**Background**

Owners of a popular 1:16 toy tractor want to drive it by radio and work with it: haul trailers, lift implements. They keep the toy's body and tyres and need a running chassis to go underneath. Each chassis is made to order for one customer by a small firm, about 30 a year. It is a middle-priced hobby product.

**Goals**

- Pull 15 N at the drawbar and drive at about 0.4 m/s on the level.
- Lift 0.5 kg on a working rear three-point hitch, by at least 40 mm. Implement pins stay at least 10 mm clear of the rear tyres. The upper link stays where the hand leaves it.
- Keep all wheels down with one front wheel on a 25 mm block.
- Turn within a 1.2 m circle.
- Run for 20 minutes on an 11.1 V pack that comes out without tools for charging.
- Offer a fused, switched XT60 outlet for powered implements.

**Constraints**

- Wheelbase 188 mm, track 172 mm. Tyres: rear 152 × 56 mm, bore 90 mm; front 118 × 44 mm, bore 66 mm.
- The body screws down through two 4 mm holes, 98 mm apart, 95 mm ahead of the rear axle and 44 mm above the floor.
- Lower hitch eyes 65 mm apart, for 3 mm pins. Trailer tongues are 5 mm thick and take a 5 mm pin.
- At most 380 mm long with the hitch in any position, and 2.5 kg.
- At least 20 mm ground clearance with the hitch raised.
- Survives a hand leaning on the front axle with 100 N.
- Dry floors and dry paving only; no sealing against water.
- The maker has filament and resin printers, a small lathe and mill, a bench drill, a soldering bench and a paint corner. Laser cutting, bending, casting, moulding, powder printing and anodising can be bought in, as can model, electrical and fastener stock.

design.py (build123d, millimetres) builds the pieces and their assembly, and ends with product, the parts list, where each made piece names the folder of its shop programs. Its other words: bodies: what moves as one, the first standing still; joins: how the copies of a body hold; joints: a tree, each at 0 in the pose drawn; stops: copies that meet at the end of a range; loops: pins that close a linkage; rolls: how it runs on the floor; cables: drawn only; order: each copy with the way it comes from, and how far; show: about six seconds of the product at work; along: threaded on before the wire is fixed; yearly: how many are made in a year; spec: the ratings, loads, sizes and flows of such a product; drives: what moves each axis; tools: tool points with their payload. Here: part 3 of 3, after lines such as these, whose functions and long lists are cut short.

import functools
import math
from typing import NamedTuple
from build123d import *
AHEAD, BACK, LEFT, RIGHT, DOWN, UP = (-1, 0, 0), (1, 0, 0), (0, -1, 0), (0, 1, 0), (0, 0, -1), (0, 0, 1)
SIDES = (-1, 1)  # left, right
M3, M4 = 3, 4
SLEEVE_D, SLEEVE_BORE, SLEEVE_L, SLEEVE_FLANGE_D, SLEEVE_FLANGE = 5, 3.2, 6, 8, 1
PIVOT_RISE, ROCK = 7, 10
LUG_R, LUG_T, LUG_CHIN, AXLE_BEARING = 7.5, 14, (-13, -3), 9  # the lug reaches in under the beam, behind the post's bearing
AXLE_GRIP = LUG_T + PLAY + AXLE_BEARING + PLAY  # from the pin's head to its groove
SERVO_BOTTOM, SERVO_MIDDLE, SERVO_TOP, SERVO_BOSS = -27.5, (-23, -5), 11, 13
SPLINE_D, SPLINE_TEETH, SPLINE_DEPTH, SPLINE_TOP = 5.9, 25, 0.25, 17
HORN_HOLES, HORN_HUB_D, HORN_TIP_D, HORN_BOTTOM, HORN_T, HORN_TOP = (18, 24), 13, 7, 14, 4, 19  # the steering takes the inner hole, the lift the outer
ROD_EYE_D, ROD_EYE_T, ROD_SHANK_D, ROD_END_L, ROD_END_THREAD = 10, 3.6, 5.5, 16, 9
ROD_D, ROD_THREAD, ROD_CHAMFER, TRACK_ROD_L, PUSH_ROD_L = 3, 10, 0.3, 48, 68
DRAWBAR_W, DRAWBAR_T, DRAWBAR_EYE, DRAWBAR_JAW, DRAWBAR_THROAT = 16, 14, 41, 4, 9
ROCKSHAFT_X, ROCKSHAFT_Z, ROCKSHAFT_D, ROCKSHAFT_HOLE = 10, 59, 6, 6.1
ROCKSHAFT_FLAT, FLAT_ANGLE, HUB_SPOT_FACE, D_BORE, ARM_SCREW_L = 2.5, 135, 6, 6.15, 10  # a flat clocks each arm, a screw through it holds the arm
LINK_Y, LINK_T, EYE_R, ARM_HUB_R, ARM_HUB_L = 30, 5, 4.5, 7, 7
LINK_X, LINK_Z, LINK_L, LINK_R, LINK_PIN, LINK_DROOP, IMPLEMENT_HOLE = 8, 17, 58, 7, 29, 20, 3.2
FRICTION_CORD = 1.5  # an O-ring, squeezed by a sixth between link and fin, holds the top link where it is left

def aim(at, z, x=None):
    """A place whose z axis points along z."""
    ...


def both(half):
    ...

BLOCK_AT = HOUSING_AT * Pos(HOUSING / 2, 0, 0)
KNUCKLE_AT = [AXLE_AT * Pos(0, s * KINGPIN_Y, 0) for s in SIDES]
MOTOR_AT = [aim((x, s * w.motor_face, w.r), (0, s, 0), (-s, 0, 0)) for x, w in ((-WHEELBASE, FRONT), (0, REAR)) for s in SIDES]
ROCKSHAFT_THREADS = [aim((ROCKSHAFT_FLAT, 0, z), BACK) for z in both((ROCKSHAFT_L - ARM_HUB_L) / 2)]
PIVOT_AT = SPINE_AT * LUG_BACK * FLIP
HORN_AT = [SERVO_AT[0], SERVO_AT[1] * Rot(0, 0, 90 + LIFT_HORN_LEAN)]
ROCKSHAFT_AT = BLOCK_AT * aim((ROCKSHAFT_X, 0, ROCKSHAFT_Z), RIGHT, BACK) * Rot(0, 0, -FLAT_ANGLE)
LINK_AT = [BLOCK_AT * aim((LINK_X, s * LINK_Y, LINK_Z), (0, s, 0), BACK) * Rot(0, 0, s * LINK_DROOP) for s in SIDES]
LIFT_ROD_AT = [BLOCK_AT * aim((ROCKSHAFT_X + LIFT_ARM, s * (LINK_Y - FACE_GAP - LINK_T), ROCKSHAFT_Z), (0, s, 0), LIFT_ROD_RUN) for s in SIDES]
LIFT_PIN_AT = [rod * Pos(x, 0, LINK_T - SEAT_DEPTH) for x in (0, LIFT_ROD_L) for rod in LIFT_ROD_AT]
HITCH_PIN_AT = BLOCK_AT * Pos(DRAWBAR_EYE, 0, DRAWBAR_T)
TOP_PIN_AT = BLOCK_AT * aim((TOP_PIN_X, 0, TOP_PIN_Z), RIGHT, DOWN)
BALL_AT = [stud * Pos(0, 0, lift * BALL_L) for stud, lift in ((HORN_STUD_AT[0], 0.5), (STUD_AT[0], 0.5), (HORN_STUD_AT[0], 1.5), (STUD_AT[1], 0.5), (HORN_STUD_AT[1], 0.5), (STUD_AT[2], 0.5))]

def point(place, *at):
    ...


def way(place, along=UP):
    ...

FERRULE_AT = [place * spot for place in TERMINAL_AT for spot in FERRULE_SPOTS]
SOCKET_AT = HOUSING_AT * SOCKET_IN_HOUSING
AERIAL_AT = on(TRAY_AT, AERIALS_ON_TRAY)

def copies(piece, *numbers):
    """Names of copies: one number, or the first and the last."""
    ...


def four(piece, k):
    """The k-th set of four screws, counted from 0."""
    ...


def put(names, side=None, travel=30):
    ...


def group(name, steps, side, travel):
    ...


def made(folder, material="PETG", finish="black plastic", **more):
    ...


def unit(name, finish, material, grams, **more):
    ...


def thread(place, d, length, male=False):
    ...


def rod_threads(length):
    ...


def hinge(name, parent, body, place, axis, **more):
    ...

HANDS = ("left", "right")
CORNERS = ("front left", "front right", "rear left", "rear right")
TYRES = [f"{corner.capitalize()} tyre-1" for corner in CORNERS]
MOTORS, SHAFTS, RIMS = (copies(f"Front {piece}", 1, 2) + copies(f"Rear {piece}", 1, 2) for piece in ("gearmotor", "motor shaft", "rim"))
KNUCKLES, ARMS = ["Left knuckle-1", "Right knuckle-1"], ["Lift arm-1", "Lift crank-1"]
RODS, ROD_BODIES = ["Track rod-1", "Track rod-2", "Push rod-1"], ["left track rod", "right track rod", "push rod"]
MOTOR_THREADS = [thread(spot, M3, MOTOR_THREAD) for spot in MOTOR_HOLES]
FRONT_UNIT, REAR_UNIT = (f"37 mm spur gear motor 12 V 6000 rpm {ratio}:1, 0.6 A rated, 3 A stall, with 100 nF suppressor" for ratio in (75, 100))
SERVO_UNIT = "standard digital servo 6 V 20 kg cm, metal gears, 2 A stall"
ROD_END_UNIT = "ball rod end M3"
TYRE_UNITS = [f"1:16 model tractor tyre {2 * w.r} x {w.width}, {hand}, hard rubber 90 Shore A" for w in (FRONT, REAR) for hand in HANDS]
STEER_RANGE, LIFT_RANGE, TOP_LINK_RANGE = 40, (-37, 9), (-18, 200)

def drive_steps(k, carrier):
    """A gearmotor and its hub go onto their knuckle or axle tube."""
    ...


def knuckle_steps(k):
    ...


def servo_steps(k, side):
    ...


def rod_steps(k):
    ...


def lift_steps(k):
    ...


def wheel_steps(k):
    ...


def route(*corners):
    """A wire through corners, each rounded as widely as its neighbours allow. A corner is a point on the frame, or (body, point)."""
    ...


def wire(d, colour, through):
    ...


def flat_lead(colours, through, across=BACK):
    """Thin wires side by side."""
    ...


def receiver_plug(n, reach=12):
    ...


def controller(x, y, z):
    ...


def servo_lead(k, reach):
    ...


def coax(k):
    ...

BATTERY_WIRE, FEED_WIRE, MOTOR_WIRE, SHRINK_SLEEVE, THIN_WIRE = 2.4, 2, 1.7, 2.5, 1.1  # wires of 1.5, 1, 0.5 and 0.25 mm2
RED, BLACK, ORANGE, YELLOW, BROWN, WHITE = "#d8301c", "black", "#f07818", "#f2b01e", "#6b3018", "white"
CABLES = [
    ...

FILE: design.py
    *flat_lead((ORANGE, RED, BROWN), route(*receiver_plug(1, 7), (2, 14, 116), (21, 10, 112), (38, 9, 112), (36, 5, 104), *controller(18.5, 5, 105)[::-1])),
    *flat_lead((ORANGE, RED, BROWN), route(*receiver_plug(2, 7), (-21, 5, 118), (-51, 22, 115), (-75, 20, 118), (-82, -7, 108), *servo_lead(1, 5))),
    *(wire(THIN_WIRE, BLACK, coax(k)) for k in (0, 1)),
]

product = {
    "name": "Printed four-motor RC tractor chassis, 1:16",
    "yearly": 30,
    "pieces": {
        **{name: made(name.lower().replace(" ", "_")) for name in (
            "Spine", "Rear housing", "Rear block", "Axle tube", "Servo bracket", "Tray", "Battery hatch", "Controller hatch", "Body bracket",
            "Front beam", "Axle cradle", "Left knuckle", "Right knuckle", "Lift arm", "Lift crank", "Lift rod", "Lower link", "Top link")},
        "Front rim": made("front_rim", finish="#a3121c plastic"),
        "Rear rim": made("rear_rim", finish="#a3121c plastic"),
        **{tyre[:-2]: unit(name, "black rubber", "rubber", grams) for tyre, name, grams in zip(TYRES, TYRE_UNITS, (106, 106, 175, 175))},
        "Hub": made("hub", "aluminium 6061-T6", "#35322f anodised"),
        "Pivot sleeve": made("pivot_sleeve", "brass C360", "brass"),
        "Axle pin": made("axle_pin", "stainless steel 303", "stainless steel"),
        "Rockshaft": made("rockshaft", "stainless steel 303", "stainless steel", threads=[thread(spot, M3, ROCKSHAFT_FLAT + ROCKSHAFT_D / 2) for spot in ROCKSHAFT_THREADS]),
        "Track rod": made("track_rod", "stainless steel 304", "stainless steel", threads=rod_threads(TRACK_ROD_L)),
        "Push rod": made("push_rod", "stainless steel 304", "stainless steel", threads=rod_threads(PUSH_ROD_L)),
        "Front gearmotor": unit(FRONT_UNIT, "zinc steel", "steel", 160, threads=MOTOR_THREADS),
        "Front motor shaft": unit(FRONT_UNIT, "steel", "steel", 6),
        "Rear gearmotor": unit(REAR_UNIT, "zinc steel", "steel", 165, threads=MOTOR_THREADS),
        "Rear motor shaft": unit(REAR_UNIT, "steel", "steel", 6),
        "Servo head": unit(SERVO_UNIT, "black plastic", "PA6-GF30", 24),
        "Servo middle case": unit(SERVO_UNIT, "#0aa5dc paint", "aluminium", 28),
        "Servo base": unit(SERVO_UNIT, "black plastic", "PA6-GF30", 5),
        "Servo output": unit(SERVO_UNIT, "steel", "steel", 3, threads=[thread(Pos(0, 0, SPLINE_TOP), M3, 7)]),
        "Servo horn": unit("aluminium servo horn 25T, holes at 18 and 24 mm", "dark grey paint", "aluminium", 3, threads=[thread(Pos(r, 0, HORN_TOP), M3, HORN_T) for r in HORN_HOLES]),
        "Rod end": unit(ROD_END_UNIT, "black plastic", "PA6", 0.5, threads=[thread(aim((ROD_END_L, 0, 0), BACK), M3, ROD_END_THREAD - 0.5)]),
        "Rod end ball": unit(ROD_END_UNIT, "steel", "steel", 1),
        "Battery": unit("LiPo battery pack 3S 11.1 V 1500 mAh 30C", "dark grey plastic", "LiPo", 125),
        "Speed controller": unit("brushed speed controller (ESC) 12 V 40 A, reversible, no BEC, with low-voltage cut-off and failsafe", "dark grey plastic", "PC", 32),
        "Battery tape": unit("self-adhesive hook-and-loop tape 25 mm wide", "black fabric", "PA6", 1),
        "Main switch": unit("snap-in rocker switch 21 x 15, 16 A at 12 V DC, 4.8 mm tabs", "black plastic", "PA6", 4),
        "Flag terminal": unit("insulated flag terminal 4.8 mm, 15 A", "#d01c28 plastic", "brass", 0.7),
        "Terminal block": unit("5-way distribution terminal block 32 A", "#ece6d8 plastic", "PA6", 10),
        "Ferrule": unit("crimp ferrule, gilt", "brass", "brass", 0.4),
        "Regulator": unit("voltage regulator (UBEC) module 6 V 5 A", "#3b62c4 plastic", "PVC", 11),
        "Receiver": unit("2.4 GHz 4-channel RC receiver", "#5a2024 plastic", "PC", 8),
        "Servo plug": unit("3-pin servo plug, keyed, 3 A, 5 A peak", "black plastic", "PA6", 0.4),
        "Fuse holder": unit("fuse holder with 10 A mini blade fuse", "black plastic", "PA6", 3),
        "Regulator fuse": unit("3 A low-profile mini blade fuse 10.9 x 3.8 x 8.7, wired in line and sleeved", "#2f6fd0 plastic", "PA6", 3),
        "Motor fuse": unit("PTC resettable fuse 30 V, 0.9 A hold, 1.8 A trip, sleeved", "black plastic", "epoxy", 0.3),
        "Battery plug": unit("XT60 plug and socket 60 A", "#f2c80f plastic", "PA6", 7),
        "Controller plug": unit("XT30 plug and socket 30 A", "black plastic", "PA6", 2),
        "Power socket": unit("XT60 socket 60 A", "#f2c80f plastic", "PA6", 3.5),
        "Balance plug": unit("JST XH 4-pin balance plug of the pack", "#ece6d8 plastic", "PA6", 0.5),
        "JST plug": unit("JST RCY plug and socket 3 A", "#d01c28 plastic", "PA6", 1),
        "Short aerial": unit("2.4 GHz sleeve antenna 55 mm", "black plastic", "PVC", 1),
        "Long aerial": unit("2.4 GHz sleeve antenna 105 mm", "black plastic", "PVC", 2),
        "Ferrite ring": unit("ferrite ring 12 x 7 x 4", "#2f9a55 paint", "ferrite", 1.5),
        **{f"{name} insert": {"bought": "INSERT M3x4"} for name in ("Spine", "Block", "Flange", "Bracket", "Tray", "Hatch", "Tab", "Beam", "Kingpin", "Link", "Lift pin")},
        "Ball insert": {"bought": "INSERT M3x8"},
        "Friction ring": {"bought": f"ORING {SLEEVE_D}x{FRICTION_CORD}"},
        # Kingpin, link, lift pin, arm, ball, track rod, horn, motor, rim and set screws have a nylon locking patch
        **{name: {"bought": standard, "finish": "stainless steel"} for standard, names in {
            "ISO4762 M3x8": ("Motor screw",), "ISO4762 M3x10": ("Spine screw", "Block screw", "Flange screw", "Tab screw"), "ISO4762 M3x12": ("Lift pin screw",),
            "ISO7380 M3x8": ("Rim screw", "Horn screw"), "ISO7380 M3x10": ("Beam screw",), "ISO7380 M3x12": ("Link screw",),
            "ISO10642 M3x8": ("Hatch screw",), "ISO4035 M3": ("Jam nut",),
            "ISO4026 M4x5": ("Set screw",), "TAPPING 2.9x9.5": ("Servo screw",)}.items() for name in names},
        **{name: {"bought": standard, "finish": "blackened steel"} for name, standard in {
            "Kingpin screw": "ISO7380 M3x12", "Bracket screw": "ISO4762 M3x8", "Arm screw": f"ISO4762 M3x{ARM_SCREW_L}", "Top link screw": "ISO7380 M3x20",
            "Top link nut": "ISO10511 M3", "Tray screw": "ISO10642 M3x8", "Axle clip": "DIN6799 6"}.items()},
        # A stalled servo bends these with 105 N, and with 140 N at full lock: class 12.9
        "Ball screw": {"bought": "ISO7380 M3x14", "finish": "zinc steel"},
        "Track rod screw": {"bought": "ISO7380 M3x18", "finish": "zinc steel"},
        "Thumb screw": unit("knurled thumb screw DIN 653 M3 x 8", "blackened steel", "steel", 2.6, threads=[thread(Pos(0, 0, 0), M3, 8, male=True)]),
        "Hitch pin": unit("clevis pin ISO 2341 B 5 x 18", "zinc steel", "steel", 3.5),
        "Hitch clip": unit("R-clip 1 mm for pins of 5", "zinc steel", "spring steel", 0.3, flexible=True),
    },
    "bodies": {
        "frame": ["Spine-1"],
        "front axle": ["Axle cradle-1", "Front beam-1", *copies("Beam screw", 1, 2), *copies("Beam insert", 1, 2)],
        **{f"{hand} knuckle": [KNUCKLES[k], MOTORS[k], *four("Motor screw", k), f"Motor fuse-{k + 1}", f"Ball insert-{k + 1}", f"Ball screw-{k + 1}", f"Rod end ball-{2 * k + 2}",
                               *(name for piece in ("Pivot sleeve", "Kingpin screw", "Kingpin insert") for name in copies(piece, 2 * k + 1, 2 * k + 2))] for k, hand in enumerate(HANDS)},
        **{f"{corner} wheel": [TYRES[k], RIMS[k], SHAFTS[k], f"Hub-{k + 1}", f"Set screw-{k + 1}", *four("Rim screw", k)] for k, corner in enumerate(CORNERS)},
        "steering horn": ["Servo horn-1", "Servo output-1", "Horn screw-1", "Track rod screw-1", "Rod end ball-1", "Rod end ball-3"],
        "lift horn": ["Servo horn-2", "Servo output-2", "Horn screw-2", "Ball screw-4", "Rod end ball-5"],
        **{body: [RODS[k], *copies("Rod end", 2 * k + 1, 2 * k + 2), *copies("Jam nut", 2 * k + 1, 2 * k + 2)] for k, body in enumerate(ROD_BODIES)},
        "rockshaft": ["Rockshaft-1", *ARMS, *copies("Arm screw", 1, 2), "Ball insert-3", "Ball screw-3", "Rod end ball-6"],
        **{f"{hand} lift rod": [f"Lift rod-{k + 1}", f"Pivot sleeve-{k + 7}", f"Pivot sleeve-{k + 9}",
                                *(f"Lift pin {piece}-{n}" for piece in ("screw", "insert") for n in (k + 1, k + 3))] for k, hand in enumerate(HANDS)},
        **{f"{hand} lower link": [f"Lower link-{k + 1}"] for k, hand in enumerate(HANDS)},
        "top link": ["Top link-1"],
        "hitch pin": ["Hitch pin-1", "Hitch clip-1"],
    },

    "joins": [
        *([name, host, "press"] for host, names in {
            "Spine-1": copies("Spine insert", 1, 4) + copies("Tray insert", 1, 2) + copies("Hatch insert", 1, 2) + copies("Tab insert", 1, 2) + copies("Bracket insert", 1, 4),
            "Rear housing-1": copies("Block insert", 1, 4) + copies("Flange insert", 1, 8) + copies("Hatch insert", 3, 4),
            "Rear block-1": copies("Link insert", 1, 2), "Axle cradle-1": copies("Beam insert", 1, 2),
            "Left knuckle-1": [*copies("Kingpin insert", 1, 2), "Ball insert-1"], "Right knuckle-1": [*copies("Kingpin insert", 3, 4), "Ball insert-2"],
            "Lift crank-1": ["Ball insert-3"], "Main switch-1": copies("Flag terminal", 1, 2),
            "Lift rod-1": ["Lift pin insert-1", "Lift pin insert-3"], "Lift rod-2": ["Lift pin insert-2", "Lift pin insert-4"],
            "Terminal block-1": copies("Ferrule", 1, 5), "Terminal block-2": copies("Ferrule", 6, 10),
            "Receiver-1": copies("Servo plug", 1, 4)}.items() for name in names),
        ["Axle pin-1", "Spine-1", "press"],
        *([tyre, rim_name, "glue"] for tyre, rim_name in zip(TYRES, RIMS)),
        ["Short aerial-1", "Tray-1", "glue"], ["Long aerial-1", "Tray-1", "glue"], ["Fuse holder-1", "Spine-1", "glue"], ["Power socket-1", "Rear housing-1", "glue"],
        *([f"Motor fuse-{k + 1}", motor_name, "glue"] for k, motor_name in enumerate(MOTORS)),
        ["Battery tape-1", "Battery hatch-1", "glue"], ["Battery-1", "Battery tape-1", "glue"],
        *([name, "Tray-1", "glue"] for name in ("Terminal block-1", "Terminal block-2", "Regulator-1", "Receiver-1", "Regulator fuse-1")),
        ["Speed controller-1", "Controller hatch-1", "glue"], ["JST plug-1", "Spine-1", "glue"],
        ["Main switch-1", "Spine-1", "snap"], ["Hitch clip-1", "Hitch pin-1", "snap"],
    ],
    "joints": [
        # The axle rocks freely at any lock; at its stops it turns the wheels by 2 degrees
        hinge("rock", "frame", "front axle", PIVOT_AT * Pos(0, 0, AXLE_GRIP - AXLE_BEARING / 2), BACK, range=[-ROCK, ROCK]),
        hinge("steer", "frame", "steering horn", HORN_AT[0] * Pos(0, 0, SERVO_TOP), BACK, range=[-STEER_RANGE, STEER_RANGE]),
        *(hinge(f"{hand} kingpin", "front axle", f"{hand} knuckle", KNUCKLE_AT[k], UP) for k, hand in enumerate(HANDS)),
        *(hinge(f"{corner} wheel", f"{HANDS[k]} knuckle" if k < 2 else "frame", f"{corner} wheel", MOTOR_AT[k], LEFT) for k, corner in enumerate(CORNERS)),
        hinge("lift", "frame", "lift horn", HORN_AT[1] * Pos(0, 0, SERVO_TOP), RIGHT, range=list(LIFT_RANGE)),
        *({**hinge(body, "steering horn" if k < 2 else "lift horn", body, BALL_AT[2 * k], way(BALL_AT[2 * k])), "type": "ball"} for k, body in enumerate(ROD_BODIES)),
        hinge("rockshaft", "frame", "rockshaft", ROCKSHAFT_AT, LEFT),
        *(hinge(f"{hand} lift rod", "rockshaft", f"{hand} lift rod", LIFT_ROD_AT[k], LEFT) for k, hand in enumerate(HANDS)),
        *(hinge(f"{hand} lower link", "frame", f"{hand} lower link", LINK_AT[k], LEFT) for k, hand in enumerate(HANDS)),
        hinge("top link", "frame", "top link", TOP_PIN_AT, LEFT, range=list(TOP_LINK_RANGE), holds_by=["Friction ring-1", "Top link-1"]),
        hinge("hitch pin", "frame", "hitch pin", HITCH_PIN_AT, UP),
    ],
    "stops": [{"joint": "rock", "at": angle, "between": ["Axle cradle-1", "Spine-1"]} for angle in both(ROCK)],
    "loops": [
        *({"between": [body, other], "type": "ball", "at": list(point(BALL_AT[2 * k + 1])), "axis": list(way(BALL_AT[2 * k + 1]))}
          for k, (body, other) in enumerate(zip(ROD_BODIES, ("left knuckle", "right knuckle", "rockshaft")))),
        *({"between": [f"{hand} lift rod", f"{hand} lower link"], "at": list(point(LIFT_PIN_AT[k + 2])), "axis": list(LEFT)} for k, hand in enumerate(HANDS)),
    ],
    "rolls": {"along": list(AHEAD), "wheels": [[f"{corner} wheel", tyre] for corner, tyre in zip(CORNERS, TYRES)]},
    # Wheel speeds are those on level ground at 11.1 V: 0.43 m/s at the front, 0.41 at the rear
    "drives": [
        *({"joint": f"{corner} wheel", "by": [MOTORS[k], SHAFTS[k]], "rated": rated, "peak": peak, "speed": 6 * rpm}
          for k, (corner, (rated, peak, rpm)) in enumerate(zip(CORNERS, [(0.45, 1.5, 69)] * 2 + [(0.6, 2.0, 52)] * 2))),
        *({"joint": joint, "by": [f"Servo head-{k + 1}", f"Servo output-{k + 1}"], "rated": 1.0, "peak": 1.9, "speed": 350} for k, joint in enumerate(("steer", "lift"))),
    ],
    "tools": [{"on": f"Lower link-{k + 1}", "at": list(point(LINK_AT[k], LINK_L, 0, LINK_T / 2)), "payload_kg": 0.25} for k in (0, 1)],
    "cables": CABLES,
    "order": [
        put("Spine-1"), put(copies("Spine insert", 1, 4), BACK, 10), put(copies("Tray insert", 1, 2) + copies("Bracket insert", 1, 4), UP, 10), put(copies("Hatch insert", 1, 2), DOWN, 10),
        put("Tab insert-1", LEFT, 10), put("Tab insert-2", RIGHT, 10), put("Axle pin-1", BACK),
        put("Main switch-1", RIGHT), put(copies("Flag terminal", 1, 2), LEFT, 8), put("Fuse holder-1", RIGHT, 10),
        *group("housing", [put("Rear housing-1"), put(copies("Block insert", 1, 4), BACK, 10), put(four("Flange insert", 0), LEFT, 10), put(four("Flange insert", 1), RIGHT, 10),
                           put(copies("Hatch insert", 3, 4), DOWN, 10)], BACK, 30),
        put(copies("Spine screw", 1, 4), BACK, 70),
        *servo_steps(1, UP),
        *(step for k in (0, 1) for step in (*group(f"{HANDS[k]} rear drive", drive_steps(k + 2, [put(f"Axle tube-{k + 1}")]), (0, SIDES[k], 0), 50), put(four("Flange screw", k), (0, SIDES[k], 0), 60))),
        *group("rear block", [put("Rear block-1"), put("Link insert-1", LEFT, 10), put("Link insert-2", RIGHT, 10)], BACK, 30),
        put(copies("Block screw", 1, 4), BACK, 50), put("Rockshaft-1", LEFT, 90),
        *group("top link", [put("Pivot sleeve-11"), put("Top link-1", RIGHT, 10), put("Friction ring-1", RIGHT, 10)], BACK, 30), put("Top link screw-1", LEFT), put("Top link nut-1", RIGHT, 10),
        {"group": "crank", "steps": [put("Lift crank-1"), put("Ball insert-3", RIGHT, 10)]},
        *lift_steps(0), *lift_steps(1),
        *group("push rod", rod_steps(2), RIGHT, 30), put(copies("Ball screw", 3, 4), RIGHT),
        *group("cradle", [put("Axle cradle-1"), put(copies("Beam insert", 1, 2), UP, 10)], AHEAD, 30), put("Axle clip-1", UP, 15),
        *(step for k in (0, 1) for step in (*group(f"{HANDS[k]} front drive", drive_steps(k, knuckle_steps(k)), UP, 60),
                                            put(f"Pivot sleeve-{2 * k + 1}", DOWN, 10), put(f"Kingpin screw-{2 * k + 1}", DOWN))),
        # On the bench both track rods are slipped over their screw, which then goes into the horn
        *({"group": ROD_BODIES[k], "steps": rod_steps(k)} for k in (0, 1)),
        {"group": "track rods", "steps": [put("Track rod screw-1"), put("@right track rod", BACK, 25), put("@left track rod", BACK, 25)]},
        *group("steering servo", [put("Servo bracket-1"), *servo_steps(0, AHEAD), put("@track rods", AHEAD, 10)], UP, 70),
        put(copies("Bracket screw", 1, 4), UP, 70), put(copies("Ball screw", 1, 2), UP),
        put("Front beam-1", UP), put(["Pivot sleeve-2", "Pivot sleeve-4"], UP, 10), put([*copies("Beam screw", 1, 2), "Kingpin screw-2", "Kingpin screw-4"], UP),
        *group("controller", [put("Controller hatch-1"), put("Speed controller-1", UP, 10)], DOWN, 30), put(copies("Hatch screw", 1, 2), DOWN),
        put("Tray-1", UP), put(copies("Tray screw", 1, 2), UP),
        *(step for k in (0, 1) for step in group(f"terminal block {k + 1}", [put(f"Terminal block-{k + 1}"), put(copies("Ferrule", 5 * k + 1, 5 * k + 5), way(FERRULE_AT[5 * k]), 10)], UP, 30)),
        put(["Regulator-1", "Receiver-1", "Regulator fuse-1"], UP), put(copies("Servo plug", 1, 4), UP, 10), put("JST plug-1", LEFT, 10),
        put("Short aerial-1", way(AERIAL_AT[0]), 15), put("Long aerial-1", way(AERIAL_AT[1]), 15), put("Power socket-1", way(SOCKET_AT, BACK), 20), put(["Controller plug-1", "Ferrite ring-1"], UP),
        # The pack is plugged in below the belly, and goes in on its hatch
        put(["Battery plug-1", "Balance plug-1"], DOWN, 50),
        *group("pack", [put("Battery hatch-1"), put("Battery tape-1", UP, 10), put("Battery-1", UP, 10)], DOWN, 40), put(copies("Thumb screw", 1, 2), DOWN),
        put("Hitch pin-1", UP, 20), put("Hitch clip-1", RIGHT, 12),
        *(step for k, s in enumerate(SIDES) for step in (put(f"Body bracket-{k + 1}", (0, s, 0)), put(f"Tab screw-{k + 1}", (0, s, 0)))),
        *(step for k in range(4) for step in wheel_steps(k)),
    ],
    "show": [
        {"move": {"lift": LIFT_RANGE[0], "rock": 0}, "seconds": 1},
        {"move": {"roll": 250, "rock": 0}, "seconds": 1.2},
        {"move": {"steer": STEER_RANGE, "rock": 0}, "seconds": 0.6},
        {"move": {"steer": -STEER_RANGE, "rock": 0}, "seconds": 0.8},
        {"move": {"steer": 0, "lift": LIFT_RANGE[1], "rock": 0}, "seconds": 1},
        {"move": {"roll": 0, "lift": 0, "rock": 0}, "seconds": 1.4},
    ],
    "spec": {
        "grams": 2150, "volts": 11.1, "ip": 0,
        "loads": [{"on": "Rear block-1", "newtons": 15, "way": list(BACK), "at": list(point(BLOCK_AT, DRAWBAR_EYE, 0, DRAWBAR_T / 2))},
                  *({"on": f"Lower link-{k + 1}", "newtons": 2.5, "way": list(DOWN), "at": list(point(LINK_AT[k], LINK_L, 0, LINK_T / 2))} for k in (0, 1))],
        # 0.5 kg at the link ends through 50 degrees, which is 49 mm; torques in N mm
        "work": [{"drive": "lift", "by": "motor", "out": "left lower link", "travel": 50, "newtons": 5 * LINK_L, "rated": 1000}],
    },
}
